**Cordless floor-cleaning robot for small private pools**

**Who and why**
- Owners of pools up to 50 m² with a flat floor. They want sand and leaves gone without a hose, a cable or an hour of brushing.

**What it must do**
- Clean unattended for 90 minutes on one charge, down to 2 m, and turn back from walls by itself.
- Hold back sand from 0.2 mm up, and store at least 1.5 litres of debris.
- Be emptied by hand, without tools.
- Glow so that it can be found from any side at dusk.
- Stop by itself when jammed or out of the water.

**Limits**
- At most 400 x 400 x 300 mm and 3 kg dry.
- Lifted out by a pole hook while full of water: 70 N. It must then drain.
- Rated 7.4 V, 18.5 W.
- IP68 at 2 m, in chlorinated or salt water and full sun.
- A child's finger (8.6 mm straight test probe) must not reach moving pump parts.

**Must fit**
- Our present wall charger: 8.4 V, 1 A, 5.5 x 2.1 mm plug.

**Volume and cost**
- 30,000 a year.
- Factory cost of EUR 45 at most, charger included. Competing cordless cleaners sell at about EUR 150.

**The maker**
- A plastics moulder with hand assembly.
- Mould slides can pull only square to the four sides of the press.
- The line has no potting or dispensed glue. It does have screwdrivers, small presses and an ultrasonic welder.

# The design

**What the brief adds up to**

At 18.5 W and 7.4 V the robot draws 2.5 A, so 90 minutes take 3.75 Ah. At 2 m the water presses with 0.2 bar, which is 242 N on a lid sealed at 124 mm diameter. The 70 N lift has to pass from the hook down to the part that holds the water. EUR 45 with a charger leaves little for motors, so I start by counting them.

**One motor for suction, travel and turning**

The obvious layout has a pump motor and two geared wheel motors. That means three shaft seals, three drivers and some way to sense a wall. The cost aim rules it out. Instead the pump's outlet drives the robot: water enters at the floor, passes the filter and leaves through a nozzle on top, while four free wheels keep the course.

The pump gives an estimated 60 l/min at 4 kPa. One kilogram a second leaving at 1.7 m/s pushes with 1.7 N, for an estimated 15 m/min. The two staggered mouths together span 156 mm, so 90 minutes sweep 0.156 x 15 x 90 = 210 m², four times the largest floor.

The motor is a brushed 555 size with 24 mN m per ampere and 0.8 ohm. At 2.3 A it has 7.4 - 1.8 = 5.6 V left for speed, which is 2,200 rpm, with 0.05 N m at the impeller. A wet brushless motor would need no shaft seal but costs more.

**Turning back at a wall**

The jet must reverse. A second motor or a timer could do it; I use the water. The nozzle sits in a head that turns freely on a 58 mm journal. Swirl and the off-centre jet turn it with an estimated 50 to 60 mN m. Pump pressure lifts it over its 36 mm eye with 4 kPa x 1,018 mm² = 4.1 N. At a friction of 0.2 and 31 mm radius that drags with 25 mN m, so the head turns.

A vane on the head decides when it may turn. Under way, water drag lays the vane back and a claw on its hub catches one of two posts on the dome, 180 degrees apart. At a wall the drag ends, a float lifts the vane and the head makes half a turn.

The float displaces 22 ml and weighs 10 g, so it lifts with 0.12 N at 88 mm, about 10 mN m with the vane level. The floating polypropylene vane adds about 1. At 11 degrees of lean only 2 mN m remain. The post pushes with up to 0.6 N, and its friction alone takes 0.6 x 0.2 x 9 mm = 1.1 mN m. The claw's end therefore has a 40 degree bevel, on which the head's own torque helps to lift it.

**Heavy enough to stay down**

The motor and battery need a sealed pod, and its air would float the robot. Eight steel plates of 64 g each lie low in the tray and leave an estimated 3.6 N on the wheels. The jet, 147 mm up, tips with 1.7 x 0.147 = 0.25 N m; the weight resists with 3.6 x 0.139 = 0.50 N m. While the head turns, the jet also crosses the diagonals between the wheels, where the lever is only 100 mm. Six plates would leave 2.5 N and just equal the jet there. The other two add their 1.1 N in water, which gives 3.6 x 0.1 = 0.36 N m. This moment is to be tested. Small holes let trapped air out of the dome, the collar and the central well.

**A tray that is the dirt bin**

The whole tray around the pod stores debris, an estimated 2 litres. Rubber flaps close the mouths when the pump stops. The 180 micron mesh lies flat over the tray, and the dome's skirt presses its frame down. The two rims stay 0.3 mm apart, so the clamping force goes to the frame. A separate filter box would seal more simply but hold less.

Four hand latches release the dome, which comes off with pod and head. One wide key allows only one position. Two slotted grilles drain the tray; suction holds their flaps shut while the pump runs.

Each wheel's fork can be trimmed by 15 degrees either way. With straight wheels the robot would tend to run back along its own lane.

**Keeping water out**

No cable leaves the pod. Its lid closes on an O-ring of 2.5 mm cord in a 1.9 mm groove, a squeeze of 24%, with eight screws; depth presses the joint shut. Potting is not available, so switch, port and probes have O-rings too. The shaft passes one spring-loaded lip seal.

The pack is two cells in series, which suits the charger, and two in parallel, of 3.0 Ah each: 6.0 Ah. The charging path's diode leaves an estimated 5.3 Ah of it. The control board is a ring round the motor. Its plugs take the leads from pack, motor, port, switch, probes and lights, and the lights' lead has a spare loop so that it can be unplugged with the lid off. The probes stop the motor in air, and a current shunt stops it at a stall. Eight LEDs under the clear lid shine through the dome all round.

**Materials and moulds at 30,000 a year**

Injection moulding suits this volume and puts bosses, skirt and lugs into one shot. Thermoformed shells would need them added by hand. Tray and head are ASA for the sun; dome and pod lid are clear polycarbonate; latches, forks and the head's collar are acetal, because they spring or slide. Walls are mostly 2.5 mm and ribs have 0.7 degree of draft.

The latches stand at 45 degrees because the wheels take the four quarters. Their pin holes then run diagonally, so the tray lies askew in its press and four square slides reach them. The filter frame is moulded round its mesh. The latch and vane pins are made from 316 stainless steel, the axle pins are moulded in acetal and the ballast is stamped. Float and head bearing are welded ultrasonically, since there is no glue.

**Assembly and service**

Flaps, brushes, ballast and wheels go into the tray. Lights and motor go under the pod's lid; switch, port, probes, battery and board go into the housing, which is then closed. The collar slips onto the head's floor and its retaining ring is welded on. Collar and pod are screwed to the dome from below; impeller, volute cover and head shell follow from above. The filter is laid in and the top latched down.

Emptying needs no tools. A new battery is a workshop job: the impeller is wider than its eye, so it must come off before the pod, and the control board covers the battery holder's screws. In all, 23 screws have to be undone.

**Check against the brief**

- Size: met, 352 mm across the latches and 262 mm high. Mass: met by estimate, 2.6 kg.
- 90 minutes: to be tested. A 4.4 Ah pack, charged to 3.9 Ah, would cover it by 4% when new, with nothing for ageing. The 3.0 Ah cells are of the same size and give 6.0 x 3.9 / 4.4 = 5.3 Ah, which leaves 29% for ageing, at more cost and charging time: over 5 hours at 1 A.
- 50 m² and turning at walls: to be tested. The weakest point is the vane, which works with a few mN m.
- Sand: missed at the drains. The 180 micron mesh meets 0.2 mm; the dry joint between skirt and frame is to be tested. But the drain slots are 1.2 mm wide, and sand lying higher than their 3 mm dams can run out when the robot is lifted. The grilles need a fine mesh of their own. Debris: about 2 litres by estimate, to be tested.
- Emptying without tools: met; the latch force, about 20 N, is to be tested.
- IP68 at 2 m: to be tested. The lip seal wears. Wet cells can burn or burst the pod, and protection from that is missed: it needs a leak sensor that blocks pump and charging, and a relief valve. The robot is turned over for charging, so a place has to be found where the sensor gets wet either way up. The valve has to be sized for the gas of four cells and for the pressure that lid and screws can take. Depth also presses the lid in by an estimated 0.5 mm and the head can rise 0.3 mm, out of a blade gap of 1.6 mm.
- 70 N lift: missed at the vane, to be tested at the head. Spread evenly, the ring's weld sees 70 N / (175 x 1.5 mm) = 0.27 MPa, but a hook in the nozzle pulls to one side. That pull also runs through the head shell's sill and two screws, the collar's four and the latches, and has to be worked out for each of them. The vane is no handle. It will be grabbed all the same, so it and its bearing must be made to hold 70 N. Hub, pin and barrel have to be worked out for that pull. That changes the vane's weight and friction, so the float has to be matched to them, and turning at walls is to be tested with the stronger vane.
- Draining, and stopping in air or at a stall: to be tested.
- Finger probe: to be tested. Guide vanes behind the nozzle should stop 8.6 mm; a 5.6 mm probe would pass. Toddlers' fingers are that thin. The brief asks only for 8.6 mm, so the buyer has to be asked whether 5.6 mm must be stopped too, which would take narrower gaps. Until the answer is in, this hazard stays open; a warning in the manual doesn't close it.
- Rating: not shown. 7.4 V x 2.5 A = 18.5 W leaves no margin on an estimated current, so it has to be measured and the impeller matched to it. Charger: met, two cells in series charge at 2 x 4.2 = 8.4 V, and the jack takes the 5.5 x 2.1 mm plug. Glow, sun and pool chemicals: to be tested.
- Cost: not costed; parts, moulding, labour and charger have to be added up against the EUR 45 before release. One brushed motor, passive turning and moulded parts serve it.

Not yet in the model that follows, and holding up its release: leak sensor and valve, vane strength, mesh on the drains. The open question of the 5.6 mm probe holds it up too.

design.py (build123d, millimetres) builds the pieces and their assembly, and ends with product, the parts list, where each made piece names the folder of its shop programs. Its other words: bodies: what moves as one, the first standing still; joins: how the copies of a body hold; joints: a tree, each at 0 in the pose drawn; after: joints that move first; holds_by: the pair that keeps a setting, or hand, or load; lifted: off the floor for this move; stops: copies that meet at the end of a range; rolls: how it runs on the floor; cables: drawn only; order: each copy with the way it comes from, and how far; show: about six seconds of the product at work; along: threaded on before the wire is fixed; flexes: a piece that bends as the hinge; limbs: a latch, tab or flap that bends as part of its piece; yearly: how many are made in a year; spec: the ratings, loads, sizes and flows of such a product; drives: what moves each axis. Part 1 of 3:

FILE: design.py
"""UFO cordless pool floor cleaner: one pump, a turning jet head and four free wheels."""

import functools
import math

from build123d import *


# The large pieces share one origin: on the floor, under the pump's axis. The robot rolls along x.
WALL = 2.5
DRAFT, PIN_DRAFT = 0.7, 0.55  # degrees: on ribs and bosses, and on core pins and long faces
SHUT_DRAFT = 3  # where the mould's halves shut on each other
CORNER_R, ROOT_R = WALL / 2, 0.6  # inside corners between walls, and at the roots of ribs and bosses
BODY_R = 175
RIM_Z = 66  # joint between tray and dome
PILOT_D, CLEAR_D, BOSS_D = 2.3, 3.3, 6.5  # for 2.9 mm thread-forming screws
PC_PILOT_D = 2.5  # wider in polycarbonate, which cracks under lasting hoop stress
QUARTERS = (0, 90, 180, 270)  # wheels and grooves
DIAGONALS = (45, 135, 225, 315)  # latches, filter spokes and pod ears
HALVES = (0, 180)

# Tray
TRAY_Z = 12
FLOOR_Z = TRAY_Z + WALL
BAND_Z, DECK_Z, CURB_Z = 56.5, 57.5, 63
RIM_GAP = 0.3  # the rims stay apart, so that latches and suction press the dome's skirt alone onto the filter
ODD_KEY_AT, ODD_KEY_W, RIM_KEY_H = 90, 14, 3  # one wide key lets the top go on one way only
TUB_R, TUB_DRAFT, BOWL_R = 161, 1.5, 30
WELL_AT, WELL_R, WELL_CORNER_R, WELL_CORNER_ANGLE = 138, 32, 18, 20.7
RAMP_R, RAMP_ANGLE, RAMP_HALF = 123, 34, 97
SHAFT_R = 58.5  # central well for the pod
MOUTH_X, MOUTH_Y, MOUTH_W, MOUTH_L = 78, -39, 20, 78  # two staggered mouths
MOUTH_Z, FLAP_Z, THROAT_W = 8, 30, 12
TAIL_X, TAIL_D, TAIL_PITCH = 6, 3, 28  # tails of the flaps
DRAIN_AT, DRAIN_SLOTS, DRAIN_SLOT_W, DRAIN_PITCH, DAM_H = 82, 24, 1.2, 3, 3
BRUSH_OFF, BRUSH_Y, BRUSH_L, BRUSH_PITCH, BRISTLES = 16.5, -44, 56, 20, 8
BRISTLE_T = 0.8  # thin along the way of travel and of 60 Shore A, so that the bristles hardly brake the robot as it pulls away from a wall
BALLAST_AT, BALLAST_L, BALLAST_W, BALLAST_T, BALLAST_PITCH = 92, 68, 40, 3, 44
BALLAST_ANGLE, BALLAST_Z, BALLAST_CORNER, BALLAST_HOLE, BALLAST_LAYERS = 45, 21, 5, 3.8, 4

# Wheels
END_WHEEL_AT, SIDE_WHEEL_AT = 139, 144
WHEEL_R, WHEEL_W, HUB_W, SPOKES = 24.5, 10, 14, 4
AXLE_D, AXLE_NECK_D, AXLE_CAP_D = 7, 6, 14
BARB_W = 4.4  # across the flats of the axle pin's barbs, which pass the far cheek before the slit shuts
CHEEK_IN, CHEEK_T, CHEEK_R = 7.4, 3, 11.5
CROWN_R, STEM_D, STEM_Z = 21, 15, 77
TRIM, TRIM_R = 15, 18  # three detents
KEY_L, KEY_W, KEY_H = 9, 6, 1.5

# Latches
LATCH_W, LATCH_T, LATCH_OUT, LATCH_EYE_R = 27.4, 2.4, 175.6, 4.3
LATCH_PIN_AT, LATCH_PIN_Z, LATCH_PIN_D, LATCH_PIN_L = 169.6, 48.5, 5, 37
LUG_GAP, LUG_T, LUG_HOLE_D, LATCH_SWING = 28, 3.2, LATCH_PIN_D + 0.3, 188.5
POCKET_AT, POCKET_HALF = 166.5, 14.4
BEAD_AT, BEAD_W, BEAD_Z, CATCH = 165, 2.4, 70.6, 0.7
CATCH_RUN = 0.6  # the hook's back slopes over this run, so that a pull on the lip lifts it off the bead

# Dome
DOME_ARC = ((173, 72), (130, 100.7), (82, 126.5))
NECK_R, NECK_Z, SEAT_Z, SEAT_R, SEAT_CORNER_R = 78.2, 126.5, 120.5, 60, 1
GROOVE_W, GROOVE_DEPTH = 6, 1.5
JOG_AT, JOG_HALF = 146, 23
POST_AT, POST_D, POST_Z = 100, 10, 141
HANGER_AT = 81
BLEED_AT, BLEED_D = 109.6, 3  # air holes in the grooves, at the top of the four bays outside the skirt

# Filter
FRAME_W, SPOKE_W, FRAME_HUB_R, MESH_T = 7, 8, 70, 0.3
MESH_LAP, MESH_HUB_LAP = 6, 3  # in the mould, which is larger by the shrinkage, both come to about 4
GASKET_R, GASKET_HOLE_R, GASKET_T, SHOULDER_Z = 62.5, 57.5, 3, RIM_Z + 2  # soft foam between the pod's shoulder and the filter's hub

# Pod
POD_Z, POD_R, POD_UPPER_R, POD_TOP_Z = 24, 57.3, 62.8, 95
POD_FLOOR_Z = POD_Z + WALL
POD_SCREW_AT, POD_SCREWS, POD_SKIRT_Z = 72, 8, 77
RING_ID, RING_CORD, RING_DEPTH = 124, 2.5, 1.9
LID_T, LID_Z, TOWER_R, TOWER_Z = 3, 106, 24.2, 119.5
SWITCH_Y, PORT_Y, TETHER_Y, PORT_COLLAR_D, PORT_COLLAR_H = 44, -44, -24, 13, 7.5
CAP_T, TETHER_EYE_D, WASHER_T = 2, 6, 0.8
SWITCH_D, PORT_D, PANEL_CORD, PANEL_SEAT_W, PANEL_SEAT = 12, 8, 1, 1.3, 0.75  # an O-ring lies under each flange
PROBES = ((-22, -42), (22, -42))
PACK_L, PACK_W, PACK_H = 74, 68, 19  # four 18650 cells
HOLDER_Z, HOLDER_T, HOLDER_RIB_H, HOLDER_SCREW_X = 48.1, 2, 4, 45
PAD_L, PAD_W, PAD_T = 50, 20, 4
BOARD_T, BOARD_Z, BOARD_R, BOARD_HOLE_R, BOARD_FLAT = 1.6, 57.3, 52.5, 26, 44
BOARD_SCREWS = ((32, 24), (-32, 24), (-32, -24), (32, -24))
BATTERY_PLUG, MOTOR_PLUG, PORT_PLUG = (-13, 35), (-14, -35), (1, -36)
SWITCH_PLUG, PROBE_PLUG, LAMP_PLUG = (4, 36), (14, -36), (17, 36)
LIGHT_Z, LIGHT_R, LIGHT_HOLE_R, LIGHT_SCREW_AT, LED_AT, LEDS = 94, 56.5, 37, 43, 52, 8
LIGHT_PLUG, LAMP_WAYS = (17, 42), 3  # the lights' lead has plugs of its own size, with the middle way empty
VH_PITCH, XH_PITCH, PH_PITCH, VH_H, XH_H, PH_H, VH_HOLE = 3.96, 2.5, 2, 16.5, 9.8, 8, 1.7  # JST's VH, XH and PH plugs

# Pump. The motor's face is the 540 pattern (13 mm pilot, two M3 holes 25 apart, 3.175 mm shaft)
MOTOR_Z, MOTOR_D, MOTOR_L, MOTOR_PILOT_D, MOTOR_PITCH = 114, 35.8, 57, 13, 25
SHAFT_D, SHAFT_FLAT, TERMINAL_AT, ARMATURE_D = 3.175, 1.1, 13, 23
SEAL_D, SEAL_H, SEAL_Z = 9.525, 3.175, 119  # lip seal 1/8 x 3/8 x 1/8 inch
MOUNT_Z, PUMP_SCREW_AT = 94, 30.5
MOUNT_ANGLES, EYE_R, BLADE_GAP = (90, 210, 330), 18, 1.6  # the gap closes as depth presses the pod's lid in and the pump lifts the head
IMPELLER_R, IMPELLER_Z, HUB_TOP, CLIP_Z, IMPELLER_TOP = 25.5, 133.5, 143.5, 143.7, 145.9
BLADES, BLADE_FROM, BLADE_TO, BLADE_ANGLE, BLADE_ROOT_R = 5, 12, 23.5, 22, 0.9

# Head, in its own frame: the jet leaves toward -y and the vane's axis is +x
HEAD_TURN = -6
HEAD_Z, HEAD_R, HEAD_WALL = 131, 77.5, 2.3
HEAD_FLOOR_Z = HEAD_Z + WALL
COLLAR_Z, COLLAR_SCREW_AT, COLLAR_RIBS = 129.5, 68, 12
JOURNAL_R, JOURNAL_PLAY, END_PLAY = 29, 0.4, 0.3
JOURNAL_Z, SPIGOT_R, RETAINER_R, RETAINER_T = COLLAR_Z - WALL - END_PLAY, JOURNAL_R - 1.2, JOURNAL_R + 3.5, 2.8
ROOF_TOP, ROOF_R = (-1, 2, 161.8), 420
CASE_Z, CASE_RADII = 157, (59, 61, 61, 57, 56.5, 57, 58.5, 60, 64.5, 63.5, 59, 58)  # the roof's edge, every 30 degrees
FLARE = ((129, 1.25), (137, 0.66), (143, 0.35), (150, 0.13), (157, 0), (165, -0.1))  # height, and share of the way out to the foot
HOOP_AT, HOOP_R, HOOP_DRAFT, HOOP_FROM, HOOP_RISE = (-5, 2), 60, 13, -19, 0.8
VENT_R, VENT_W, VENT_FROM, VENT_STEP, VENTS = 53.5, 5.5, 62, 18, 5
NOZZLE_X0, NOZZLE_X1, NOZZLE_Z, NOZZLE_FOOT_Y, NOZZLE_TOP_Y, NOZZLE_BACK_Y = -11.7, 37.4, 163.3, -74.3, -68, -62
DIVIDER_X = -3.1
SCREW_VENTS, HEAD_SCREW_Z, SHELL_SLIDE = (0, 3), 137.3, 7.1  # two of the vents are screw wells

# Volute, in the head's frame. Each wall is its end at the nozzle, its heading there and its bends (radius, angle)
VOLUTE = ((-10.5, -60.5), 90, (4, 72), (51, -72), (47, -90), (37, -90), (32, -90))
ELBOW = ((33.8, -68), 180, (100, -5), (1.5, -100), (26, 63), (100, 9))  # its end and the cover's edge stand in the nozzle's mouth
GUIDES = (((DIVIDER_X, -60.5), 90, (15, 70)), ((6, -47), 125, (20, 30)))  # with the elbow they turn the jet straight, and they keep fingers out
VOLUTE_Z, VOLUTE_WALL, COVER_T, COVER_LIP, HEAD_FLOOR_R = 152.5, 1.4, 1.8, 2, 63
COVER_SCREWS, COVER_PADS = ((34.5, 27), (-44.5, 24.5), (20.5, -34)), ((-24, -40), (12, -46))

# Vane, about its own axis
VANE_Z, VANE_SWING = 142, 60
BARREL_R, BARREL_ROOT, BARREL_X, VANE_HUB_X, FINGER_X = 7, 60, 75, 88, 98.5
FINGER_LIFT, CLAW_R, CLAW_T = 3, 7, 2  # the finger is hollow underneath; its claw stands 2 mm proud of the hub
CLAW_LIFT, CLAW_BEVEL_H, CLAW_BEVEL = 0.3, 2, 40  # heights of the claw's end and of its bevel's top above the axis, and the bevel's angle
VANE_PIN_D, VANE_PIN_L, VANE_PIN_X = 6, 26, BARREL_ROOT - 0.1  # pressed home, the pin leaves the vane 0.4 of end play
STOP_FROM, STOP_SPAN, STOP_DEPTH = -105, 150, 6  # the stop lug; two degrees past its end the blade lands on the roof
VANE_WEB, VANE_RIM, VANE_RIM_W = 2.2, 5, 2
VANE_EDGE = ((84, 5), (79, 32), (69.5, 60), (54.5, 82.5), (32, 104), (14, 116), (0, 119.5), (-14, 117), (-24.5, 109), (-31, 95), (-29, 78), (-18, 62), (0.5, 52.5), (23, 49), (41, 41), (60, 23.5), (72, 7.6))
FLOAT_AT, FLOAT_R, FLOAT_WALL, FLOAT_FRONT, FLOAT_BACK = (3.5, 88.5), 25, 1.6, 6, 5
FLOAT_LUG_ANGLE, FLOAT_LUG_SPAN, FLOAT_LUG_R, FLOAT_TWIST, CATCH_R = 82, 22, 27.4, 30, 29.2
PIP_ANGLE, PIP_RELIEF_R, PIP_RELIEF_SPAN, PIP_RELIEF = FLOAT_LUG_SPAN / 2 + 2.7, FLOAT_R + 2.3, 60, 0.6  # from the lug's middle; the room behind each pip

CUT, KEEP = Mode.SUBTRACT, Mode.INTERSECT


def lean(height, angle=DRAFT):
    return abs(height) * math.tan(math.radians(angle))


def polar(radius, angle):
    return radius * math.cos(math.radians(angle)), radius * math.sin(math.radians(angle))


def around(angles, radius=0):
    return Locations(*[Rot(0, 0, a) * Pos(radius, 0) for a in angles])


def outline(*corners):
    """A face through corners (x, y) or (x, y, radius)."""
    points, runs = [Vector(c[:2]) for c in corners], []
    for k, corner in enumerate(corners):
        at = points[k]
        back, on = (points[k - 1] - at).normalized(), (points[(k + 1) % len(points)] - at).normalized()
        radius, half = corner[2] if len(corner) > 2 else 0, math.radians(back.get_angle(on)) / 2
        run = radius / math.tan(half)
        runs.append((at + back * run, at + (back + on).normalized() * (radius / math.sin(half) - radius), at + on * run) if radius else (at,))
    edges = []
    for run, following in zip(runs, runs[1:] + runs[:1]):
        edges += [Edge.make_three_point_arc(*run)] if len(run) > 1 else []
        edges += [Edge.make_line(run[-1], following[0])] if (following[0] - run[-1]).length > 1e-6 else []
    return Face(Wire(edges))


def belt(circles, grow=0):
    """A face whose edge runs anticlockwise round circles (x, y, radius); a negative radius is a hollow bend."""
    pairs, normals, edges = list(zip(circles, circles[1:] + circles[:1])), [], []
    for (x, y, r), (u, v, s) in pairs:
        share = (r - s) / math.hypot(u - x, v - y)
        normals.append(math.degrees(math.atan2(v - y, u - x) - math.acos(round(share) if abs(share) > 1 - 1e-9 else share)))
    for k, ((x, y, r), (u, v, s)) in enumerate(pairs):
        sweep = (normals[k] - normals[k - 1]) % 360 - 360 * (r < 0)
        arc = [Vector(x, y) + Vector(polar(r + grow, normals[k - 1] + sweep * t)) for t in (0, 0.5, 1)]
        following = Vector(u, v) + Vector(polar(s + grow, normals[k]))
        edges.append(Edge.make_three_point_arc(*arc))
        edges += [Edge.make_line(arc[2], following)] if (following - arc[2]).length > 1e-4 else []
    return Face(Wire(edges))


def oblong(x0, x1, y0, y1, radius):
    return [(x1 - radius, y0 + radius, radius), (x1 - radius, y1 - radius, radius), (x0 + radius, y1 - radius, radius), (x0 + radius, y0 + radius, radius)]


def drafted(circles, root, tip, grow=0, angle=DRAFT):
    """A prism of a belt's outline that has its size at the tip and is wider at the root; a negative angle makes it narrower."""
    return Solid.make_loft([Pos(0, 0, z) * belt(circles, g).outer_wire() for z, g in ((root, grow + lean(tip - root, angle)), (tip, grow))], ruled=True)


def rib(circles, root, tip, inner, outer):
    """A drafted wall along a belt's outline, from inner to outer at its tip."""
    return drafted(circles, root, tip, outer) - drafted(circles, root, tip, inner, -DRAFT)


def bends_of(start, heading, *bends):
    """The circles (x, y, radius) of a line from start through bends (radius, angle), and its end; a bend to the right has a negative angle and radius."""
    at, circles = Vector(start), []
    for radius, angle in bends:
        radius = math.copysign(radius, angle)
        centre = at + Vector(polar(radius, heading + 90))
        heading += angle
        at = centre - Vector(polar(radius, heading + 90))
        circles.append((centre.X, centre.Y, radius))
    return circles, (at.X, at.Y)


def curved_wall(line, thickness, root, tip):
    """A drafted wall with round ends along a line of bends."""
    (circles, end), half = bends_of(*line), thickness / 2
    right, left = [(x, y, half + r) for x, y, r in circles], [(x, y, half - r) for x, y, r in circles[::-1]]
    return drafted([(*line[0], half), *right, (*end, half), *left], root, tip)


def sector(r0, r1, start, span):
    ends = [[Vector(polar(r, start + span * t)) for t in (0, 0.5, 1)] for r in (r0, r1)]
    return Face(Wire([Edge.make_three_point_arc(*ends[0]), Edge.make_line(ends[0][2], ends[1][2]), Edge.make_three_point_arc(*ends[1][::-1]), Edge.make_line(ends[1][0], ends[0][0])]))


def turn(*corners, mode=Mode.ADD):
    """Feature: a half section (radius, height[, corner radius]) revolved about z, at each current place."""
    add(Solid.revolve(Plane.XZ * outline(*corners), 360, Axis.Z), mode=mode)


def boss(d, root, tip, mode=Mode.ADD, angle=DRAFT):
    """Feature: a round boss or cored hole, d across at its tip and drafted from its root."""
    turn((0, root), (d / 2 + lean(tip - root, angle), root), (d / 2, tip), (0, tip), mode=mode)


def bore(d, mouth, end, lead=0.4, angle=0):
    """Feature: a hole with a lead-in at its mouth, d across at its end."""
    r = d / 2 + lean(end - mouth, angle)
    turn((0, mouth), (r + lead, mouth), (r, mouth + math.copysign(lead, end - mouth)), (d / 2, end), (0, end), mode=CUT)


def pilot(mouth, end, d=PILOT_D):
    """Feature: the cored hole for a thread-forming screw, to size in the middle of the thread."""
    bore(d - 2 * lean(abs(end - mouth) - 4, PIN_DRAFT), mouth, end, angle=PIN_DRAFT)


def slab(face, z0, z1, mode=Mode.ADD):
    """Feature: a face of the xy plane extruded from z0 to z1, at each current place."""
    add(Solid.extrude(Pos(0, 0, z0) * face, (0, 0, z1 - z0)), mode=mode)


def block(x0, x1, y0, y1, z0, z1, mode=Mode.ADD):
    slab(outline((x0, y0), (x1, y0), (x1, y1), (x0, y1)), z0, z1, mode)


def corners(body, inside=True):
    """The sharp edges of a body: its inside corners, or else its outside ones."""
    sides = {}
    for face in body.faces():
        for edge in face.edges():
            sides.setdefault(edge, []).append(face)
    bend = lambda edge, first, second: first.normal_at(edge @ 0.5).cross(second.normal_at(edge @ 0.5)).dot(edge % 0.5)
    return ShapeList(edge for edge, faces in sides.items() if len(faces) == 2 and bend(edge, *faces) * (-1 if inside else 1) > 0.2)


def level(z):
    """A filter for the edges that lie in the plane at height z."""
    return lambda edge: all(abs((edge @ t).Z - z) < 0.001 for t in (0, 0.4, 1))


def tub_line(jogs=False):
    """The line on which tray, filter and dome seal: round the four wheel wells and, with jogs, round the latch pockets."""
    corner_x, corner_y = polar(TUB_R - WELL_CORNER_R, WELL_CORNER_ANGLE)
    well = [(corner_x, -corner_y, WELL_CORNER_R), (WELL_AT, 0, -WELL_R), (corner_x, corner_y, WELL_CORNER_R), (0, 0, TUB_R)]
    out_y = JOG_HALF + 5.5
    out_x = math.sqrt((TUB_R - 4) ** 2 - out_y**2)
    jog = [(out_x, -out_y, 4), (JOG_AT + 5, 5.5 - JOG_HALF, -5), (JOG_AT + 5, JOG_HALF - 5.5, -5), (out_x, out_y, 4), (0, 0, TUB_R)]
    spun = lambda circles, a: [(*tuple(Vector(x, y).rotate(Axis.Z, a))[:2], r) for x, y, r in circles]
    return [c for a in QUARTERS for c in spun(well, a) + spun(jog * jogs, a + 45)]


WHEEL_PLACES = [Pos(*polar(SIDE_WHEEL_AT if a % 180 else END_WHEEL_AT, a)) * Rot(0, 0, 180 * (a < 180)) for a in QUARTERS]
MOUTH_PLACES = [Rot(0, 0, a) * Pos(MOUTH_X, MOUTH_Y) for a in HALVES]
DRAIN_PLACES = [Rot(0, 0, a + 90) * Pos(DRAIN_AT, 0) for a in HALVES]
BRUSH_PLACES = [Rot(0, 0, a) * Pos(MOUTH_X + side * BRUSH_OFF, BRUSH_Y) for a in HALVES for side in (-1, 1)]
BALLAST_PLACES = [Rot(0, 0, a + BALLAST_ANGLE) * Pos(BALLAST_AT, 0) for a in HALVES]


def tub_shapes(inset):
    """What the tray's tub is made from, less inset all round: a bowl with four wheel wells, all that lies under the ramps, and the band in which they lie."""
    top, rim_r = CURB_Z + 1 if inset else DECK_Z + WALL, TUB_R + 1.4 - inset
    floor, ramp_r = TRAY_Z + inset, RAMP_R - lean(inset, RAMP_ANGLE / 2)
    with BuildPart() as ramps:
        turn((100, 0), (100, floor), (ramp_r, floor, 12 - inset), (rim_r + 5, floor + lean(rim_r + 5 - ramp_r, RAMP_ANGLE)), (rim_r + 5, 0))
    with BuildPart() as bowl:
        turn((0, floor), (rim_r - 0.6, floor, BOWL_R - inset), (rim_r + 0.2, top), (0, top))
        add(drafted(tub_line(), floor - 1, top, 1 - inset + lean(top - DECK_Z - WALL, TUB_DRAFT), -TUB_DRAFT), mode=KEEP)
    return bowl.part, ramps.part, drafted(oblong(-200, 200, -RAMP_HALF, RAMP_HALF, 5), 0, DECK_Z, inset - 2, 3)


def tub(inset):
    """The bowl, cut back to a ramp fore and aft."""
    bowl, ramps, band = tub_shapes(inset)
    return bowl - (ramps & band)


def tub_room():
    """The room in the tub, with its edges rounded."""
    bowl, ramps, band = tub_shapes(WALL)
    low_edges = lambda body: corners(body, inside=False).filter_by_position(Axis.Z, 0, BAND_Z)
    with BuildPart() as flanks:
        add(bowl)
        fillet(low_edges(flanks), CORNER_R)
        add(band, mode=CUT)
        fillet(low_edges(flanks), ROOT_R)
    with BuildPart() as room:
        add(bowl)
        add(ramps, mode=CUT)
        fillet(low_edges(room), CORNER_R)
        block(-BODY_R, BODY_R, -RAMP_HALF - 2 * WALL, RAMP_HALF + 2 * WALL, 0, RIM_Z, KEEP)
        add(flanks.part)
    return room.part


def make_tray():
    deck_top, rim_z, knuckle_r = DECK_Z + WALL, RIM_Z - RIM_GAP, LATCH_OUT - LATCH_PIN_AT
    with BuildPart() as tray:
        add(tub(0))
        fillet(corners(tray), CORNER_R)
        # deck, and the curb that carries the filter
        boss(2 * BODY_R - 0.1, DECK_Z, deck_top, angle=0)
        slab(belt(tub_line(), 1.3), deck_top, CURB_Z)
        fillet(corners(tray).filter_by_position(Axis.Z, BAND_Z, CURB_Z), CORNER_R)
        # latch lugs
        with around(DIAGONALS):
            add(latch_lugs(LATCH_PIN_Z - knuckle_r))
        fillet(corners(tray).filter_by_position(Axis.Z, LATCH_PIN_Z - knuckle_r - 1, CURB_Z), ROOT_R)
        # rim band, with a notch for each latch
        turn((BODY_R - 2 * WALL, DECK_Z), (BODY_R - WALL, DECK_Z, ROOT_R), (BODY_R - WALL, BAND_Z), (BODY_R + 0.15, BAND_Z), (BODY_R, rim_z), (BODY_R - WALL + 0.1, rim_z), (BODY_R - WALL, deck_top, CORNER_R), (BODY_R - 2 * WALL, deck_top))
        with around(DIAGONALS):
            block(BODY_R - 3.5, BODY_R + 1, -LUG_GAP / 2, LUG_GAP / 2, BAND_Z, RIM_Z, CUT)
        add(tub_room(), mode=CUT)
        # keys that stand in the dome's grooves
        with around([a for a in QUARTERS if a != ODD_KEY_AT]):
            slab(sector(BODY_R - GROOVE_DEPTH + 0.45, BODY_R - 0.05, -0.9, 1.8), rim_z, rim_z + RIM_KEY_H)
        odd_span = math.degrees(ODD_KEY_W / BODY_R)
        slab(sector(BODY_R - WALL + 0.2, BODY_R - 0.05, ODD_KEY_AT - odd_span / 2, odd_span), rim_z, rim_z + RIM_KEY_H)
        # central well, with two notches that let the air out from under the probes
        boss(2 * SHAFT_R + 4.6, FLOOR_Z, CURB_Z)
        turn((0, TRAY_Z), (SHAFT_R - 0.5, TRAY_Z), (SHAFT_R, CURB_Z - 0.5), (SHAFT_R + 0.5, CURB_Z), (0, CURB_Z), mode=CUT)
        with around(HALVES, SHAFT_R):
            block(-1, 4, -1.5, 1.5, CURB_Z - 1.5, CURB_Z, CUT)
        # suction mouths with a shelf for the flap's tails
        mouth = oblong(-MOUTH_W / 2, MOUTH_W / 2, -MOUTH_L / 2, MOUTH_L / 2, 2)
        with Locations(*MOUTH_PLACES):
            add(drafted(mouth, FLOOR_Z, FLAP_Z, WALL - 0.1))
            add(drafted(mouth, TRAY_Z, MOUTH_Z, WALL))
            add(drafted(mouth, MOUTH_Z, FLAP_Z - WALL), mode=CUT)
        for z in (TRAY_Z, FLOOR_Z, FLAP_Z - WALL):
            fillet(corners(tray).filter_by(level(z)), CORNER_R)
        with Locations(*MOUTH_PLACES):
            slab(belt(oblong(-MOUTH_W / 2, THROAT_W - MOUTH_W / 2, -MOUTH_L / 2, MOUTH_L / 2, 2), -0.2), FLAP_Z - WALL - CORNER_R, FLAP_Z, CUT)
            with Locations((TAIL_X, 0)), GridLocations(0, TAIL_PITCH, 1, 3):
                bore(TAIL_D + 0.1, FLAP_Z, FLAP_Z - WALL)
        # two drain grilles, each inside a dam that keeps the sand back
        with Locations(*DRAIN_PLACES):
            add(rib(oblong(-MOUTH_W / 2, 0, -DRAIN_SLOTS * DRAIN_PITCH / 2, DRAIN_SLOTS * DRAIN_PITCH / 2, 0.2), FLOOR_Z, FLOOR_Z + DAM_H, 0.8, 2.3))
            with GridLocations(0, DRAIN_PITCH, 1, DRAIN_SLOTS):
                block(-MOUTH_W / 2, 0, -DRAIN_SLOT_W / 2, DRAIN_SLOT_W / 2, TRAY_Z, FLOOR_Z, CUT)
            with Locations((TAIL_X, 0)), GridLocations(0, TAIL_PITCH, 1, 3):
                bore(TAIL_D + 0.1, TRAY_Z, FLOOR_Z)
        # slots for the brush strips
        with Locations(*BRUSH_PLACES), GridLocations(0, BRUSH_PITCH, 1, 3):
            block(-1.3, 1.3, -3.1, 3.1, TRAY_Z, FLOOR_Z, CUT)
        # screw bosses under the ballast
        with Locations(*BALLAST_PLACES), GridLocations(0, BALLAST_PITCH, 1, 2):
            boss(BOSS_D + 0.5, FLOOR_Z, BALLAST_Z)
            pilot(BALLAST_Z, TRAY_Z + 1.4)
        fillet(corners(tray).filter_by(level(FLOOR_Z)), ROOT_R)
        # fork bearings, each with a slot for the stop peg and three detent holes
        with Locations(*WHEEL_PLACES):
            turn((0, deck_top), (12, deck_top), (10.6, deck_top + 1.4), (10, STEM_Z, 0.8), (0, STEM_Z))
            turn((0, DECK_Z), (STEM_D / 2 + 0.9, DECK_Z), (STEM_D / 2 + 0.4, DECK_Z + 0.5), (STEM_D / 2 + 0.2, STEM_Z), (0, STEM_Z), mode=CUT)
            slab(trim_slot(), DECK_Z, deck_top, CUT)
            with around((-TRIM, 0, TRIM), TRIM_R):
                boss(3, DECK_Z, deck_top, CUT, 0)
    return tray.part


def latch_lugs(foot):
    with BuildPart() as lugs:
        for side in (-1, 1):
            y0, y1 = sorted((side * (LUG_GAP / 2 + 0.2), side * (LUG_GAP / 2 + LUG_T)))
            add(drafted(oblong(TUB_R - 4, BODY_R - 1.2, y0, y1, 0.5), DECK_Z, foot))
        with BuildSketch(Plane.XZ):
            add(outline((TUB_R - 6, DECK_Z), (TUB_R - 6, foot), (BODY_R - 1, foot, 4), (BODY_R - 0.7, DECK_Z)))
        extrude(amount=LUG_GAP, both=True, mode=KEEP)
        turn((0, foot - 1), (TUB_R - 0.9, foot - 1), (TUB_R - 0.4, DECK_Z), (0, DECK_Z), mode=CUT)
        with Locations((LATCH_PIN_AT, 0, LATCH_PIN_Z)):
            Cylinder(LUG_HOLE_D / 2, 2 * LUG_GAP, rotation=(90, 0, 0), mode=CUT)
    return lugs.part


def trim_slot():
    with BuildSketch() as slot:
        with BuildLine():
            path = CenterArc((0, 0), TRIM_R, 180 - TRIM, 2 * TRIM)
        SlotArc(path, 4.2)
    return slot.face()


@functools.cache
def dome_body(inset):
    """The dome as a solid, less inset; it runs past the rim when it is used as the room inside."""
    crown = Edge.make_three_point_arc(*DOME_ARC)
    foot, top = RIM_Z - (inset > 0), NECK_Z - inset
    with BuildPart() as body:
        with BuildSketch(Plane.XZ) as half:
            with Locations(crown.arc_center):
                Circle(crown.radius - inset)
            add(outline((0, foot), (BODY_R - inset, foot), (BODY_R - inset - lean(top - foot, 2), top), (0, top)), mode=KEEP)
            fillet(half.vertices().filter_by(lambda v: v.X > 100 and v.Y > foot + 0.1), 5 - inset)
            fillet(half.vertices().group_by(Axis.Y)[-1].sort_by(Axis.X)[-1], 4.5 - inset)
        revolve(axis=Axis.Z)
    return body.part.rotate(Axis.Z, 20)


def grooves(width, inset):
    """What four radial grooves take from a dome body, down to inset."""
    with BuildPart() as cross:
        with around((0, 90)):
            add(drafted(oblong(-200, 200, -width / 2, width / 2, 1), NECK_Z + 1, RIM_Z - 0.5))
        add(dome_body(inset), mode=CUT)
    return cross.part


def latch_pocket(inset):
    return drafted([(POCKET_AT, 0, POCKET_HALF), (POCKET_AT + 30, 0, POCKET_HALF)], RIM_Z + 30, RIM_Z + WALL - inset * 1.5, inset, 1)


def key_notch():
    return Rot(0, 0, ODD_KEY_AT) * drafted(oblong(BODY_R - 2 * WALL, BODY_R + 2, -ODD_KEY_W / 2, ODD_KEY_W / 2, 0.3), RIM_Z - 1, RIM_Z + RIM_KEY_H, 0.4)


def make_dome():
    seat_under, hanger_z = SEAT_Z - WALL, POD_TOP_Z + LID_T
    high_edges = lambda body: corners(body, inside=False).filter_by_position(Axis.Z, RIM_Z, NECK_Z)
    with BuildPart() as room:
        add(dome_body(WALL))
        turn((0, seat_under), (NECK_R + WALL, seat_under, CORNER_R + WALL), (NECK_R + WALL + lean(NECK_Z - seat_under, 1), NECK_Z), (0, NECK_Z), mode=CUT)
        fillet(high_edges(room), CORNER_R)
        with around(DIAGONALS):
            add(latch_pocket(2.2), mode=CUT)
        fillet(high_edges(room), CORNER_R)
        # skirt that presses the filter down
        add(rib(tub_line(jogs=True), NECK_Z, RIM_Z - 2, -0.7, 0.7), mode=CUT)
        fillet(high_edges(room), ROOT_R)
        with around(DIAGONALS):
            # rib between pocket and skirt
            add(drafted(oblong(JOG_AT, POCKET_AT - POCKET_HALF - 1, -0.8, 0.8, 0.3), RIM_Z + 30, RIM_Z - 2), mode=CUT)
            # hangers for the pod
            with Locations((HANGER_AT, 0)):
                boss(BOSS_D + 0.3, NECK_Z, hanger_z, CUT)
        fillet(high_edges(room), ROOT_R - 0.1)
        add(grooves(GROOVE_W + 4, WALL + GROOVE_DEPTH), mode=CUT)
    with BuildPart() as pocket:
        add(latch_pocket(0))
        fillet(pocket.edges().group_by(Axis.Z)[0], CORNER_R)
    with BuildPart() as dome:
        add(dome_body(0))
        add(grooves(GROOVE_W, GROOVE_DEPTH), mode=CUT)
        add(room.part, mode=CUT)
        # latch pockets with their beads
        with around(DIAGONALS):
            add(pocket.part, mode=CUT)
            block(LATCH_OUT - LATCH_T - 0.7, BODY_R + 1, -POCKET_HALF - 0.1, POCKET_HALF + 0.1, RIM_Z, RIM_Z + WALL + CORNER_R + 0.5, CUT)
            add(Solid.extrude(Plane.XZ.offset(-12) * outline((BEAD_AT, RIM_Z + 1), (BEAD_AT, BEAD_Z), (BEAD_AT + BEAD_W / 2, BEAD_Z), (BEAD_AT + BEAD_W, BEAD_Z - 1), (BEAD_AT + BEAD_W, RIM_Z + 1)), (0, -24, 0)))
            with Locations((HANGER_AT, 0)):
                pilot(hanger_z, seat_under, PC_PILOT_D)
        # notch for the tray's wide key
        add(key_notch(), mode=CUT)
        # seat for the collar
        turn((0, seat_under), (SEAT_R, seat_under), (SEAT_R, SEAT_Z), (NECK_R - 0.1, SEAT_Z, SEAT_CORNER_R), (NECK_R, NECK_Z - 0.5), (NECK_R + 0.5, NECK_Z), (0, NECK_Z), mode=CUT)
        with around(QUARTERS, COLLAR_SCREW_AT):
            boss(CLEAR_D, SEAT_Z, seat_under, CUT, 0)
        with around(QUARTERS, BLEED_AT):
            boss(BLEED_D, NECK_Z - 24, NECK_Z - 10, CUT)
        # two hollow stop posts
        with BuildPart(mode=Mode.PRIVATE) as post:
            turn((0, NECK_Z - 16), (POST_D / 2 + 0.4, NECK_Z - 16), (POST_D / 2, POST_Z, 0.6), (0, POST_Z))
        for a in (90, 270):
            add(Pos(*polar(POST_AT, a)) * post.part - dome_body(2))
        with around((90, 270), POST_AT):
            boss(POST_D - 4.2, NECK_Z - 22, POST_Z - 2, CUT)
    return dome.part


def make_latch():
    """About its pin, which lies along z; x points outward and y up."""
    knuckle_r, under = LATCH_OUT - LATCH_PIN_AT, BEAD_Z - LATCH_PIN_Z + lean(LATCH_W / 2, PIN_DRAFT)  # the hook's drafted middle bears on the bead
    back, hook, top = knuckle_r - LATCH_T, BEAD_AT - LATCH_PIN_AT - 0.25, under + 1.4
    side = [
        (0, 0, LATCH_EYE_R), (knuckle_r - 2.5, 0.5, 2.5), (knuckle_r - 5, top - 5, 5),  # knuckle and shoulder
        (hook + 0.6, top + 1, -1), (hook - 1.6, top + 0.6, 1.1),  # finger lip
        (hook - 1.9, under + 0.9, 0.9), (hook - CATCH_RUN - 0.25, under - CATCH + 0.1, 0.25), (hook + 0.25, under - 0.25, -0.25),  # lead-in, hook and its sloping back
        (back - 2.8, under - 2.8, -2.8), (back - 2, LATCH_EYE_R + 2.2, -2),
    ]
    with BuildPart() as latch:
        for end in (-LATCH_W / 2, LATCH_W / 2):
            add(drafted(side, 0, end, angle=PIN_DRAFT))
        for end in (-LATCH_W / 2, LATCH_W / 2):
            bore(LATCH_PIN_D - 0.04, end, 0, angle=PIN_DRAFT)
    return latch.part


def make_latch_pin():
    # its knurled middle bites into the latch, and its ends turn freely in the tray's lugs
    r, end = LATCH_PIN_D / 2, LATCH_PIN_L
    with BuildPart() as pin:
        turn((0, 0), (r - 0.25, 0), (r, 0.8), (r, end - 0.4), (r - 0.25, end), (0, end))
    return pin.part


def axle_way(out=CROWN_R):
    """The holes in a fork's cheeks, along z: the near one has a lead-in, and the far one takes the pin's neck."""
    r, neck, face = AXLE_D / 2 + 0.1, AXLE_NECK_D / 2 + 0.05, CHEEK_IN + CHEEK_T
    return Solid.revolve(Plane.XZ * outline((0, -face - 0.5), (neck, -face - 0.5), (neck, -CHEEK_IN - 0.8), (r, -CHEEK_IN + 0.2), (r, face - 0.5), (r + 0.6, face + 0.1), (r + 0.6, out), (0, out)), 360, Axis.Z)


def make_fork():
    crown_z = DECK_Z - WALL
    with BuildPart() as fork:
        turn((0, crown_z), (CROWN_R - 0.1, crown_z), (CROWN_R, DECK_Z), (STEM_D / 2 + 0.2, DECK_Z), (STEM_D / 2, STEM_Z - 0.3), (STEM_D / 2 - 0.5, STEM_Z + 0.2), (0, STEM_Z + 0.2))
        with BuildPart() as cheeks:
            for side in (-1, 1):
                y0, y1 = sorted((side * CHEEK_IN, side * (CHEEK_IN + CHEEK_T)))
                add(drafted(oblong(-CROWN_R, CROWN_R, y0, y1, 0.5), crown_z, WHEEL_R - CHEEK_R - 1, -0.15, PIN_DRAFT))
            with BuildSketch(Plane.XZ):
                add(belt([(0, WHEEL_R, CHEEK_R), (0, crown_z + 10, CHEEK_R + 2.5)]))
            extrude(amount=CROWN_R, both=True, mode=KEEP)
        # a rib down each cheek
        with around(HALVES):
            add(Solid.make_loft([Pos(0, 0, z) * belt(oblong(-w, w, CHEEK_IN + 1, CHEEK_IN + CHEEK_T + h, 0.5)).outer_wire() for z, w, h in ((crown_z, 1.3, 5), (WHEEL_R + 9, 1, 1))], ruled=True))
        with Locations(Pos(0, 0, WHEEL_R) * Rot(90, 0, 0)):
            add(axle_way(), mode=CUT)
        # cored stem with a key for the knob
        turn((STEM_D / 2 - 1.9, crown_z), (STEM_D / 2 - 2.1, STEM_Z - 2), (BOSS_D / 2 - 0.2, STEM_Z - 2), (BOSS_D / 2 - 0.3, STEM_Z - 9), (0, STEM_Z - 9), (0, crown_z), mode=CUT)
        slab(belt(oblong(-KEY_L / 2, KEY_L / 2, -KEY_W / 2, KEY_W / 2, 1)), STEM_Z, STEM_Z + 0.2 + KEY_H)
        pilot(STEM_Z + 0.2 + KEY_H, STEM_Z - 9)
        # stop peg, and a springy tongue with the detent's pip
        with Locations((-TRIM_R, 0)):
            turn((0, DECK_Z), (2, DECK_Z), (2, DECK_Z + 2), (1.5, DECK_Z + 2.5), (0, DECK_Z + 2.5))
        with Locations((0, -3.75), (0, 3.75)):
            block(STEM_D / 2 + 0.5, CROWN_R + 1, -0.75, 0.75, crown_z, DECK_Z, CUT)
        block(STEM_D / 2 + 0.5, CROWN_R + 1, -3, 3, crown_z, DECK_Z - 1.4, CUT)
        with Locations((TRIM_R, 0)):
            turn((0, DECK_Z), (1.45, DECK_Z), (0.6, DECK_Z + 0.75), (0, DECK_Z + 0.75))
    return fork.part


def make_trim_knob():
    with BuildPart() as knob:
        with BuildSketch() as cross:
            RectangleRounded(19, KEY_W + 2.6, 2.5)
            RectangleRounded(KEY_W + 1, 19, 2.5)
        extrude(amount=3)
        slab(belt(oblong(-KEY_L / 2, KEY_L / 2, -KEY_W / 2, KEY_W / 2, 1), 0.1), 0, KEY_H, CUT)
        boss(CLEAR_D, 3, 0, CUT, 0)
    return knob.part


def make_wheel():
    half, rim_r = WHEEL_W / 2, WHEEL_R - 5.5
    with BuildPart() as wheel:
        turn((rim_r, 0), (rim_r + 0.15, -half), (WHEEL_R - 0.6, -half, 2.2), (WHEEL_R, 0, 12), (WHEEL_R - 0.6, half, 2.2), (rim_r + 0.15, half))
        turn((0, -HUB_W / 2), (5.9, -HUB_W / 2), (6, 0), (5.9, HUB_W / 2), (0, HUB_W / 2))
        with BuildSketch():
            Circle(rim_r + 1)
            with PolarLocations(0, SPOKES, 20):
                add(sector(11.5, rim_r - 2.5, -17, 34), mode=CUT)
        extrude(amount=1.2, both=True)
        with PolarLocations(0, SPOKES, 20 + 180 / SPOKES):
            for end in (1 - half, half - 1):
                add(drafted(oblong(5, rim_r + 1, -0.7, 0.7, 0.3), 0, end))
        for end in (-HUB_W / 2, HUB_W / 2):
            bore(AXLE_D + 0.3, end, 0, angle=PIN_DRAFT)
    return wheel.part


AXLE_GRIP = 2 * (CHEEK_IN + CHEEK_T) + 0.2


def axle_slit(reach):
    return drafted(oblong(-0.7, 0.7, -reach, reach, 0.2), -AXLE_GRIP - 3, 12 - AXLE_GRIP)


def make_axle_pin():
    """The cap's underside is z = 0; the split end snaps out behind the far cheek."""
    r, neck, tip = AXLE_D / 2, AXLE_NECK_D / 2, -AXLE_GRIP - 3
    with BuildPart() as pin:
        turn((0, 1.6), (AXLE_CAP_D / 2, 1.6, 0.7), (AXLE_CAP_D / 2, 0), (r, 0), (r, CHEEK_T + 0.5 - AXLE_GRIP), (neck, CHEEK_T - 0.5 - AXLE_GRIP), (neck, -AXLE_GRIP), (r, -AXLE_GRIP), (r, -AXLE_GRIP - 0.6), (neck - 0.3, tip), (0, tip))
        with Locations((0, BARB_W / 2 + 1), (0, -BARB_W / 2 - 1)):
            block(-r - 1, r + 1, -1, 1, tip, -AXLE_GRIP, CUT)
        boss(3, tip, -0.3, CUT, PIN_DRAFT)
        add(axle_slit(AXLE_D), mode=CUT)
    return pin.part


def make_inlet_flap():
    # it lies on a mouth, or under a drain, at z = 0; three tails pull through the tray
    with BuildPart() as flap:
        slab(belt(oblong(-MOUTH_W / 2, MOUTH_W / 2, -MOUTH_L / 2, MOUTH_L / 2, 1), 2), 0, 1)
        block(TAIL_X - 2.5, TAIL_X + 4.5, -MOUTH_L / 2, MOUTH_L / 2, 1, 2.5)
        with Locations((TAIL_X, 0)), GridLocations(0, TAIL_PITCH, 1, 3):
            turn((0, 0), (TAIL_D / 2, 0), (TAIL_D / 2, -WALL), (TAIL_D / 2 + 0.7, -WALL), (TAIL_D / 2 + 0.7, -WALL - 0.5), (1, -WALL - 3), (0, -WALL - 3))
    return flap.part


def make_brush_strip():
    # soft bristles that sweep the floor and let dirt pass between them; y is up from the tray's underside; three barbed tails
    with BuildPart() as brush:
        block(-BRUSH_L / 2, BRUSH_L / 2, -3, 0, -2, 2)
        with GridLocations(BRUSH_L / BRISTLES, 0, BRISTLES, 1):
            slab(outline((-0.9, -3), (-0.6, -TRAY_Z, 0.4), (0.6, -TRAY_Z, 0.4), (0.9, -3)), -BRISTLE_T / 2, BRISTLE_T / 2)
        with GridLocations(BRUSH_PITCH, 0, 3, 1):
            slab(outline((-3, 0), (3, 0), (3, WALL), (3.8, WALL), (3.8, WALL + 0.6), (2, WALL + 4), (-2, WALL + 4), (-3.8, WALL + 0.6), (-3.8, WALL), (-3, WALL)), -1.2, 1.2)
    return brush.part


def make_ballast_plate():
    # eight of them offset the sealed pod's air and leave about 3.6 N on the wheels, which keeps the jet from tipping it
    with BuildPart() as plate:
        with BuildSketch():
            RectangleRounded(BALLAST_W, BALLAST_L, BALLAST_CORNER)
            with GridLocations(0, BALLAST_PITCH, 1, 2):
                Circle(BALLAST_HOLE / 2, mode=CUT)
        extrude(amount=BALLAST_T)
    return plate.part


MESH_Z = (CURB_Z + RIM_Z - MESH_T) / 2  # mesh and frame are built about the underside of the mesh


def make_filter_mesh():
    with BuildPart() as mesh:
        with BuildSketch():
            add(belt(tub_line(), MESH_LAP - FRAME_W))
            Circle(FRAME_HUB_R - MESH_HUB_LAP, mode=CUT)
        extrude(amount=MESH_T)
    return mesh.part


def frame_body():
    under = CURB_Z - MESH_Z
    with BuildPart() as frame:
        with BuildSketch(Plane.XY.offset(under)):
            add(belt(tub_line(), 2))
            add(belt(tub_line(), -FRAME_W), mode=CUT)
            with around(DIAGONALS):
                with Locations(((JOG_AT + TUB_R - 10) / 2, 0)):
                    RectangleRounded(TUB_R - JOG_AT + 2, 2 * JOG_HALF + 12, 5)
                with Locations(((FRAME_HUB_R + JOG_AT - 5) / 2, 0)):
                    Rectangle(JOG_AT - FRAME_HUB_R + 5, SPOKE_W)
            Circle(FRAME_HUB_R)
            Circle(POD_R + 0.4, mode=CUT)
        extrude(amount=RIM_Z - CURB_Z)
        # lip that locates it in the tub
        slab(belt(tub_line(), -1.9) - belt(tub_line(), -3.7), under - 2.5, under)
    return frame.part


def make_filter_frame():
    with BuildPart() as frame:
        add(frame_body())
        add(make_filter_mesh(), mode=CUT)
    return frame.part


def make_hub_gasket():
    # squeezed by a third, it keeps the grit of the central well from the filter's clean side
    with BuildPart() as gasket:
        with BuildSketch():
            Circle(GASKET_R)
            Circle(GASKET_HOLE_R, mode=CUT)
        extrude(amount=GASKET_T)
    return gasket.part


POD_CORNERS = [360 * k / POD_SCREWS for k in range(POD_SCREWS)]
OCTAGON = [(*polar(POD_SCREW_AT, a), 2.5) for a in POD_CORNERS]
PROBE_SEAT = 0.95


def panel_hole(d):
    """Feature: a hole in the pod's floor, with the seat for an O-ring on its wet side."""
    seat_r, seat_z = d / 2 + PANEL_SEAT_W, POD_Z + PANEL_SEAT
    turn((0, POD_Z), (seat_r, POD_Z), (seat_r, seat_z), (d / 2 + 0.1, seat_z), (d / 2 + 0.1, POD_FLOOR_Z), (0, POD_FLOOR_Z), mode=CUT)


def make_pod_housing():
    flange_z, foot_r = POD_TOP_Z - 4, POD_R - lean(SHOULDER_Z - POD_Z)
    bore_r, collar_z = POD_UPPER_R - WALL, POD_Z - PORT_COLLAR_H
    with BuildPart() as pod:
        turn((0, POD_Z), (foot_r, POD_Z, 3), (POD_R, SHOULDER_Z), (POD_UPPER_R - 0.3, SHOULDER_Z), (POD_UPPER_R, flange_z), (0, flange_z))
        # eight-sided flange with its skirt and screw bosses
        with BuildPart():
            add(drafted(OCTAGON, POD_TOP_Z, POD_SKIRT_Z))
            add(drafted(OCTAGON, POD_SKIRT_Z, flange_z, -2), mode=CUT)
            with around((67.5, 112.5)):  # air slots
                add(drafted(oblong(POD_UPPER_R + 2, POD_SCREW_AT, -1, 1, 0.3), POD_SKIRT_Z, flange_z), mode=CUT)
        with around(POD_CORNERS, POD_SCREW_AT):
            boss(BOSS_D + 0.5, POD_TOP_Z, POD_SKIRT_Z - 1)
            pilot(POD_TOP_Z, POD_TOP_Z - 11.5)
            boss(3, POD_SKIRT_Z - 1, POD_TOP_Z - 13, CUT)
        turn((0, POD_FLOOR_Z), (foot_r - WALL, POD_FLOOR_Z, 1), (POD_R - WALL, SHOULDER_Z + WALL, 1), (bore_r - 0.35, SHOULDER_Z + WALL), (bore_r, POD_TOP_Z - 0.4), (bore_r + 0.4, POD_TOP_Z), (0, POD_TOP_Z), mode=CUT)
        # groove for the O-ring
        turn((RING_ID / 2, POD_TOP_Z), (RING_ID / 2, POD_TOP_Z - RING_DEPTH), (RING_ID / 2 + 3.3, POD_TOP_Z - RING_DEPTH), (RING_ID / 2 + 3.3, POD_TOP_Z), mode=CUT)
        # battery cradle
        with around(HALVES):
            with Locations((HOLDER_SCREW_X, 0)):
                boss(BOSS_D, POD_FLOOR_Z, HOLDER_Z)
            add(drafted(oblong(PACK_L / 2 + 0.4, HOLDER_SCREW_X - 2, -0.7, 0.7, 0.3), POD_FLOOR_Z, HOLDER_Z - 4))
            with Locations((HOLDER_SCREW_X, 0)):
                pilot(HOLDER_Z, HOLDER_Z - 10)
                boss(2.8, POD_Z, HOLDER_Z - 13, CUT)
            with GridLocations(42, 0, 2, 1):
                add(drafted(oblong(-7, 7, PACK_W / 2 + 0.3, PACK_W / 2 + 1.7, 0.3), POD_FLOOR_Z, POD_FLOOR_Z + 5))
        # switch, charge port with the cap's collar and tether boss, and water probes
        with Locations((0, SWITCH_Y)):
            panel_hole(SWITCH_D)
        with Locations((0, PORT_Y)):
            boss(PORT_COLLAR_D + 4, POD_Z, collar_z)
            turn((0, collar_z), (PORT_COLLAR_D / 2 + 0.6, collar_z), (PORT_COLLAR_D / 2 + 0.07, collar_z + 0.6), (PORT_COLLAR_D / 2, POD_Z), (0, POD_Z), mode=CUT)
            panel_hole(PORT_D)
        with Locations((0, TETHER_Y)):
            boss(TETHER_EYE_D + 2, POD_Z, collar_z)
            boss(TETHER_EYE_D - 0.1, collar_z, collar_z - CAP_T)
            pilot(collar_z - CAP_T, POD_Z)
        with Locations(*PROBES):
            turn((0, POD_Z), (3.5, POD_Z), (3.5, POD_Z + PROBE_SEAT), (2.1, POD_Z + PROBE_SEAT), (2.1, POD_FLOOR_Z), (0, POD_FLOOR_Z), mode=CUT)
    return pod.part

def make_pod_lid():
    """Clear, so that the lights shine through it."""
    top, under, pilot_r = POD_TOP_Z + LID_T, LID_Z - WALL, POD_UPPER_R - WALL - 0.25
    with BuildPart() as lid:
        with BuildSketch(Plane.XY.offset(POD_TOP_Z)):
            add(belt(OCTAGON, 0.2))
            with around(POD_CORNERS, POD_SCREW_AT):
                Circle(4)
            with around(DIAGONALS, (HANGER_AT + POD_SCREW_AT) / 2):
                SlotCenterToCenter(HANGER_AT - POD_SCREW_AT, 9)
            with around(POD_CORNERS, POD_SCREW_AT):
                Circle(CLEAR_D / 2, mode=CUT)
            with around(DIAGONALS, HANGER_AT):
                Circle(CLEAR_D / 2, mode=CUT)
        extrude(amount=LID_T)
        # pilot, roof, motor tower and seal boss
        turn((0, POD_TOP_Z - 2.5), (pilot_r - 0.5, POD_TOP_Z - 2.5), (pilot_r, POD_TOP_Z - 2), (pilot_r, POD_TOP_Z, ROOT_R), (pilot_r + 3, POD_TOP_Z), (pilot_r + 3, top), (pilot_r + 0.4, top, CORNER_R), (pilot_r + 0.1, LID_Z, 3.5), (TOWER_R + 0.2, LID_Z, 1), (TOWER_R, TOWER_Z, 3), (9.5, TOWER_Z, CORNER_R), (7, SEAL_Z + SEAL_H + 1.5, 1), (0, SEAL_Z + SEAL_H + 1.5))
        turn((0, POD_TOP_Z - 2.5), (pilot_r - 2.1, POD_TOP_Z - 2.5), (pilot_r - 2.3, under, 1), (TOWER_R - WALL + 0.2, under, 1), (TOWER_R - WALL, TOWER_Z - WALL, 0.5), (0, TOWER_Z - WALL), mode=CUT)
        bore(MOTOR_PILOT_D + 0.1, TOWER_Z - WALL, SEAL_Z)
        bore(SEAL_D, SEAL_Z, SEAL_Z + SEAL_H)
        boss(SHAFT_D + 1.3, SEAL_Z + SEAL_H + 1.5, SEAL_Z, CUT, 0)
        # blind bosses for motor mount and light board
        with around(MOUNT_ANGLES, PUMP_SCREW_AT):
            boss(BOSS_D, under, MOUNT_Z + 2)
            pilot(MOUNT_Z + 2, under + 0.7, PC_PILOT_D)
        with around(QUARTERS, LIGHT_SCREW_AT):
            boss(BOSS_D, under, LIGHT_Z + BOARD_T)
            pilot(LIGHT_Z + BOARD_T, under + 0.7, PC_PILOT_D)
        fillet(corners(lid).filter_by(level(under)), ROOT_R)
    return lid.part


def make_motor_mount():
    # it hangs the motor in the lid, so that no screw passes through the pod's wall
    inner, top = MOTOR_D / 2 + 0.5, MOTOR_Z + WALL
    with BuildPart() as mount:
        turn((0, MOUNT_Z), (PUMP_SCREW_AT + 4.5, MOUNT_Z), (PUMP_SCREW_AT + 4.5, MOUNT_Z + 2), (inner + 2.3, MOUNT_Z + 2, 1), (inner + 2, top, CORNER_R + 2), (0, top))
        turn((0, MOUNT_Z), (inner + 0.9, MOUNT_Z), (inner + 0.3, MOUNT_Z + 0.6), (inner, MOTOR_Z, CORNER_R), (0, MOTOR_Z), mode=CUT)
        bore(MOTOR_PILOT_D + 0.1, MOTOR_Z, top)
        # ribs that centre it in the lid's tower while the shaft goes through the seal
        with around(MOUNT_ANGLES):
            add(drafted(oblong(inner + 1.5, TOWER_R - WALL - 0.2, -0.7, 0.7, 0.3), MOUNT_Z + 2, MOTOR_Z - 1))
        with GridLocations(MOTOR_PITCH, 0, 2, 1):
            turn((0, top), (3.4, top), (1.7, top - 1.7), (1.7, MOTOR_Z), (0, MOTOR_Z), mode=CUT)
        with around(MOUNT_ANGLES, PUMP_SCREW_AT):
            boss(CLEAR_D, MOUNT_Z + 2, MOUNT_Z, CUT, 0)
    return mount.part


def make_battery_holder():
    # it presses the pack down through a foam pad, and carries the control board
    top, (x, y) = HOLDER_Z + HOLDER_T, BOARD_SCREWS[0]
    with BuildPart() as holder:
        with BuildSketch(Plane.XY.offset(HOLDER_Z)):
            add(belt([(HOLDER_SCREW_X, 0, 6), (x, y, 6), (-x, y, 6), (-HOLDER_SCREW_X, 0, 6), (-x, -y, 6), (x, -y, 6)]))
            with GridLocations(2 * HOLDER_SCREW_X, 0, 2, 1):
                Circle(CLEAR_D / 2, mode=CUT)
        extrude(amount=HOLDER_T)
        with around(HALVES):
            for share, reach in ((1 / 3, HOLDER_SCREW_X), (2 / 3, x + 7), (1, x - 2)):
                add(drafted(oblong(-reach, reach, share * y - 0.6, share * y + 0.6, 0.3), top, top + HOLDER_RIB_H))
        with Locations(*BOARD_SCREWS):
            boss(BOSS_D, top, BOARD_Z)
            pilot(BOARD_Z, HOLDER_Z)
    return holder.part


def make_battery_pad():
    # squeezed between holder and pack
    with BuildPart() as pad:
        with BuildSketch():
            RectangleRounded(PAD_L, PAD_W, PAD_T)
        extrude(amount=PAD_T)
    return pad.part


def make_control_board():
    # a ring round the motor; the leads from the floor pass its two flats
    with BuildPart() as board:
        with BuildSketch():
            Circle(BOARD_R)
            Rectangle(3 * BOARD_R, 2 * BOARD_FLAT, mode=KEEP)
            Circle(BOARD_HOLE_R, mode=CUT)
            with Locations(*BOARD_SCREWS):
                Circle(1.6, mode=CUT)
            for at, ways in ((BATTERY_PLUG, 3), (MOTOR_PLUG, 2)):
                with Locations(at), GridLocations(VH_PITCH, 0, ways, 1):
                    Circle(VH_HOLE / 2, mode=CUT)
        extrude(amount=BOARD_T)
    return board.part


def make_light_board():
    with BuildPart() as board:
        with BuildSketch():
            Circle(LIGHT_R)
            Circle(LIGHT_HOLE_R, mode=CUT)
            with around(QUARTERS, LIGHT_SCREW_AT):
                Circle(1.6, mode=CUT)
        extrude(amount=BOARD_T)
    return board.part


PROBE_L, PROBE_PLAIN, PROBE_HEAD_R = 9, 2, 4.2


def make_water_probe():
    # an M4 stud whose head closes the O-ring's seat; the head's underside is z = 0
    with BuildPart() as probe:
        turn((0, -2), (PROBE_HEAD_R, -2, 0.6), (PROBE_HEAD_R, 0), (2, 0), (2, PROBE_L - 0.4), (1.6, PROBE_L), (0, PROBE_L))
        block(-5, 5, -0.5, 0.5, -2, -1, CUT)
    return probe.part


def make_port_cap():
    # a silicone plug on a tether, with a pull tab at its side; z = 0 lies on the collar's mouth
    r = PORT_COLLAR_D / 2 + 0.8
    with BuildPart() as cap:
        with BuildSketch():
            add(belt([(0, TETHER_Y - PORT_Y, 5.2), (0, 0, 4.7)]))
            add(belt([(11, 0, 4.5), (0, 0, 4.5)]))
            Circle(r + 2)
            with Locations((0, TETHER_Y - PORT_Y)):
                Circle(TETHER_EYE_D / 2, mode=CUT)
        extrude(amount=-CAP_T)
        turn((r - 4, 0), (r, 0), (r, 3), (r - 1.2, 4.5), (r - 3.8, 4.5))
    return cap.part


def shaft_section(grow=0):
    with BuildSketch() as section:
        Circle(SHAFT_D / 2 + grow)
        with Locations((SHAFT_FLAT + grow + 2, 0)):
            Rectangle(4, 4, mode=CUT)
    return section.face()


def make_impeller():
    # it turns anticlockwise seen from above; the blades curve back under a dished plate
    rim_z, foot = IMPELLER_TOP, HEAD_FLOOR_Z + BLADE_GAP
    wrap = math.degrees(math.log(BLADE_TO / BLADE_FROM) / lean(1, BLADE_ANGLE))
    with BuildPart() as impeller:
        with BuildSketch(Plane.XY.offset(rim_z)):
            with BuildLine():
                camber = ThreePointArc(polar(BLADE_FROM, 0), polar(math.sqrt(BLADE_FROM * BLADE_TO), -wrap / 2), polar(BLADE_TO, -wrap))
            with PolarLocations(0, BLADES):
                SlotArc(camber, 1.9)
        extrude(amount=foot - rim_z, taper=DRAFT)
        turn((0, HUB_TOP - 1), (9, HUB_TOP - 1), (IMPELLER_R, rim_z - 1), (IMPELLER_R, rim_z + 1), (0, rim_z + 1), mode=CUT)
        turn((0, IMPELLER_Z), (3.6, IMPELLER_Z, 1), (3.9, HUB_TOP - 2, 1), (9.4, HUB_TOP - 2), (IMPELLER_R, rim_z - 2.1), (IMPELLER_R, rim_z), (9, HUB_TOP), (0, HUB_TOP))
        fillet(corners(impeller), BLADE_ROOT_R)
        slab(shaft_section(0.02), IMPELLER_Z, HUB_TOP, CUT)
    return impeller.part


def make_neck_collar():
    """The fixed half of the head's bearing; acetal, so that the head slides on it whichever way the water presses."""
    bore_r, under = JOURNAL_R + JOURNAL_PLAY, COLLAR_Z - WALL
    with BuildPart() as collar:
        turn((bore_r + 0.5, HEAD_Z), (bore_r + 2.3, HEAD_Z), (bore_r + 2.5, COLLAR_Z), (HEAD_R - 0.15, COLLAR_Z, 1), (HEAD_R, SEAT_Z + 0.5), (HEAD_R - 0.5, SEAT_Z), (HEAD_R - 2.2, SEAT_Z), (HEAD_R - 2.4, under, 0.6), (bore_r, under), (bore_r + 0.1, HEAD_Z - 0.4))
        # ribs that carry the robot when it is lifted by its head
        with PolarLocations(0, COLLAR_RIBS):
            add(drafted(oblong(RETAINER_R + 2, HEAD_R - 1.5, -0.75, 0.75, 0.3), under + 1, SEAT_Z))
        with around(QUARTERS, COLLAR_SCREW_AT):
            boss(BOSS_D, under, SEAT_Z)
            pilot(SEAT_Z, COLLAR_Z - 1.4)
        with around(DIAGONALS[::2], SEAT_R):  # air holes
            boss(2, under, COLLAR_Z, CUT, 0)
    return collar.part


def make_retaining_ring():
    # welded to the head's journal under the collar, it takes the head's lift
    foot = JOURNAL_Z - RETAINER_T
    with BuildPart() as ring:
        turn((SPIGOT_R + 0.5, foot), (RETAINER_R, foot), (RETAINER_R, JOURNAL_Z - 0.5), (RETAINER_R - 0.5, JOURNAL_Z), (SPIGOT_R + 0.3, JOURNAL_Z), (SPIGOT_R, JOURNAL_Z - 0.3), (SPIGOT_R, foot + 0.5))
    return ring.part
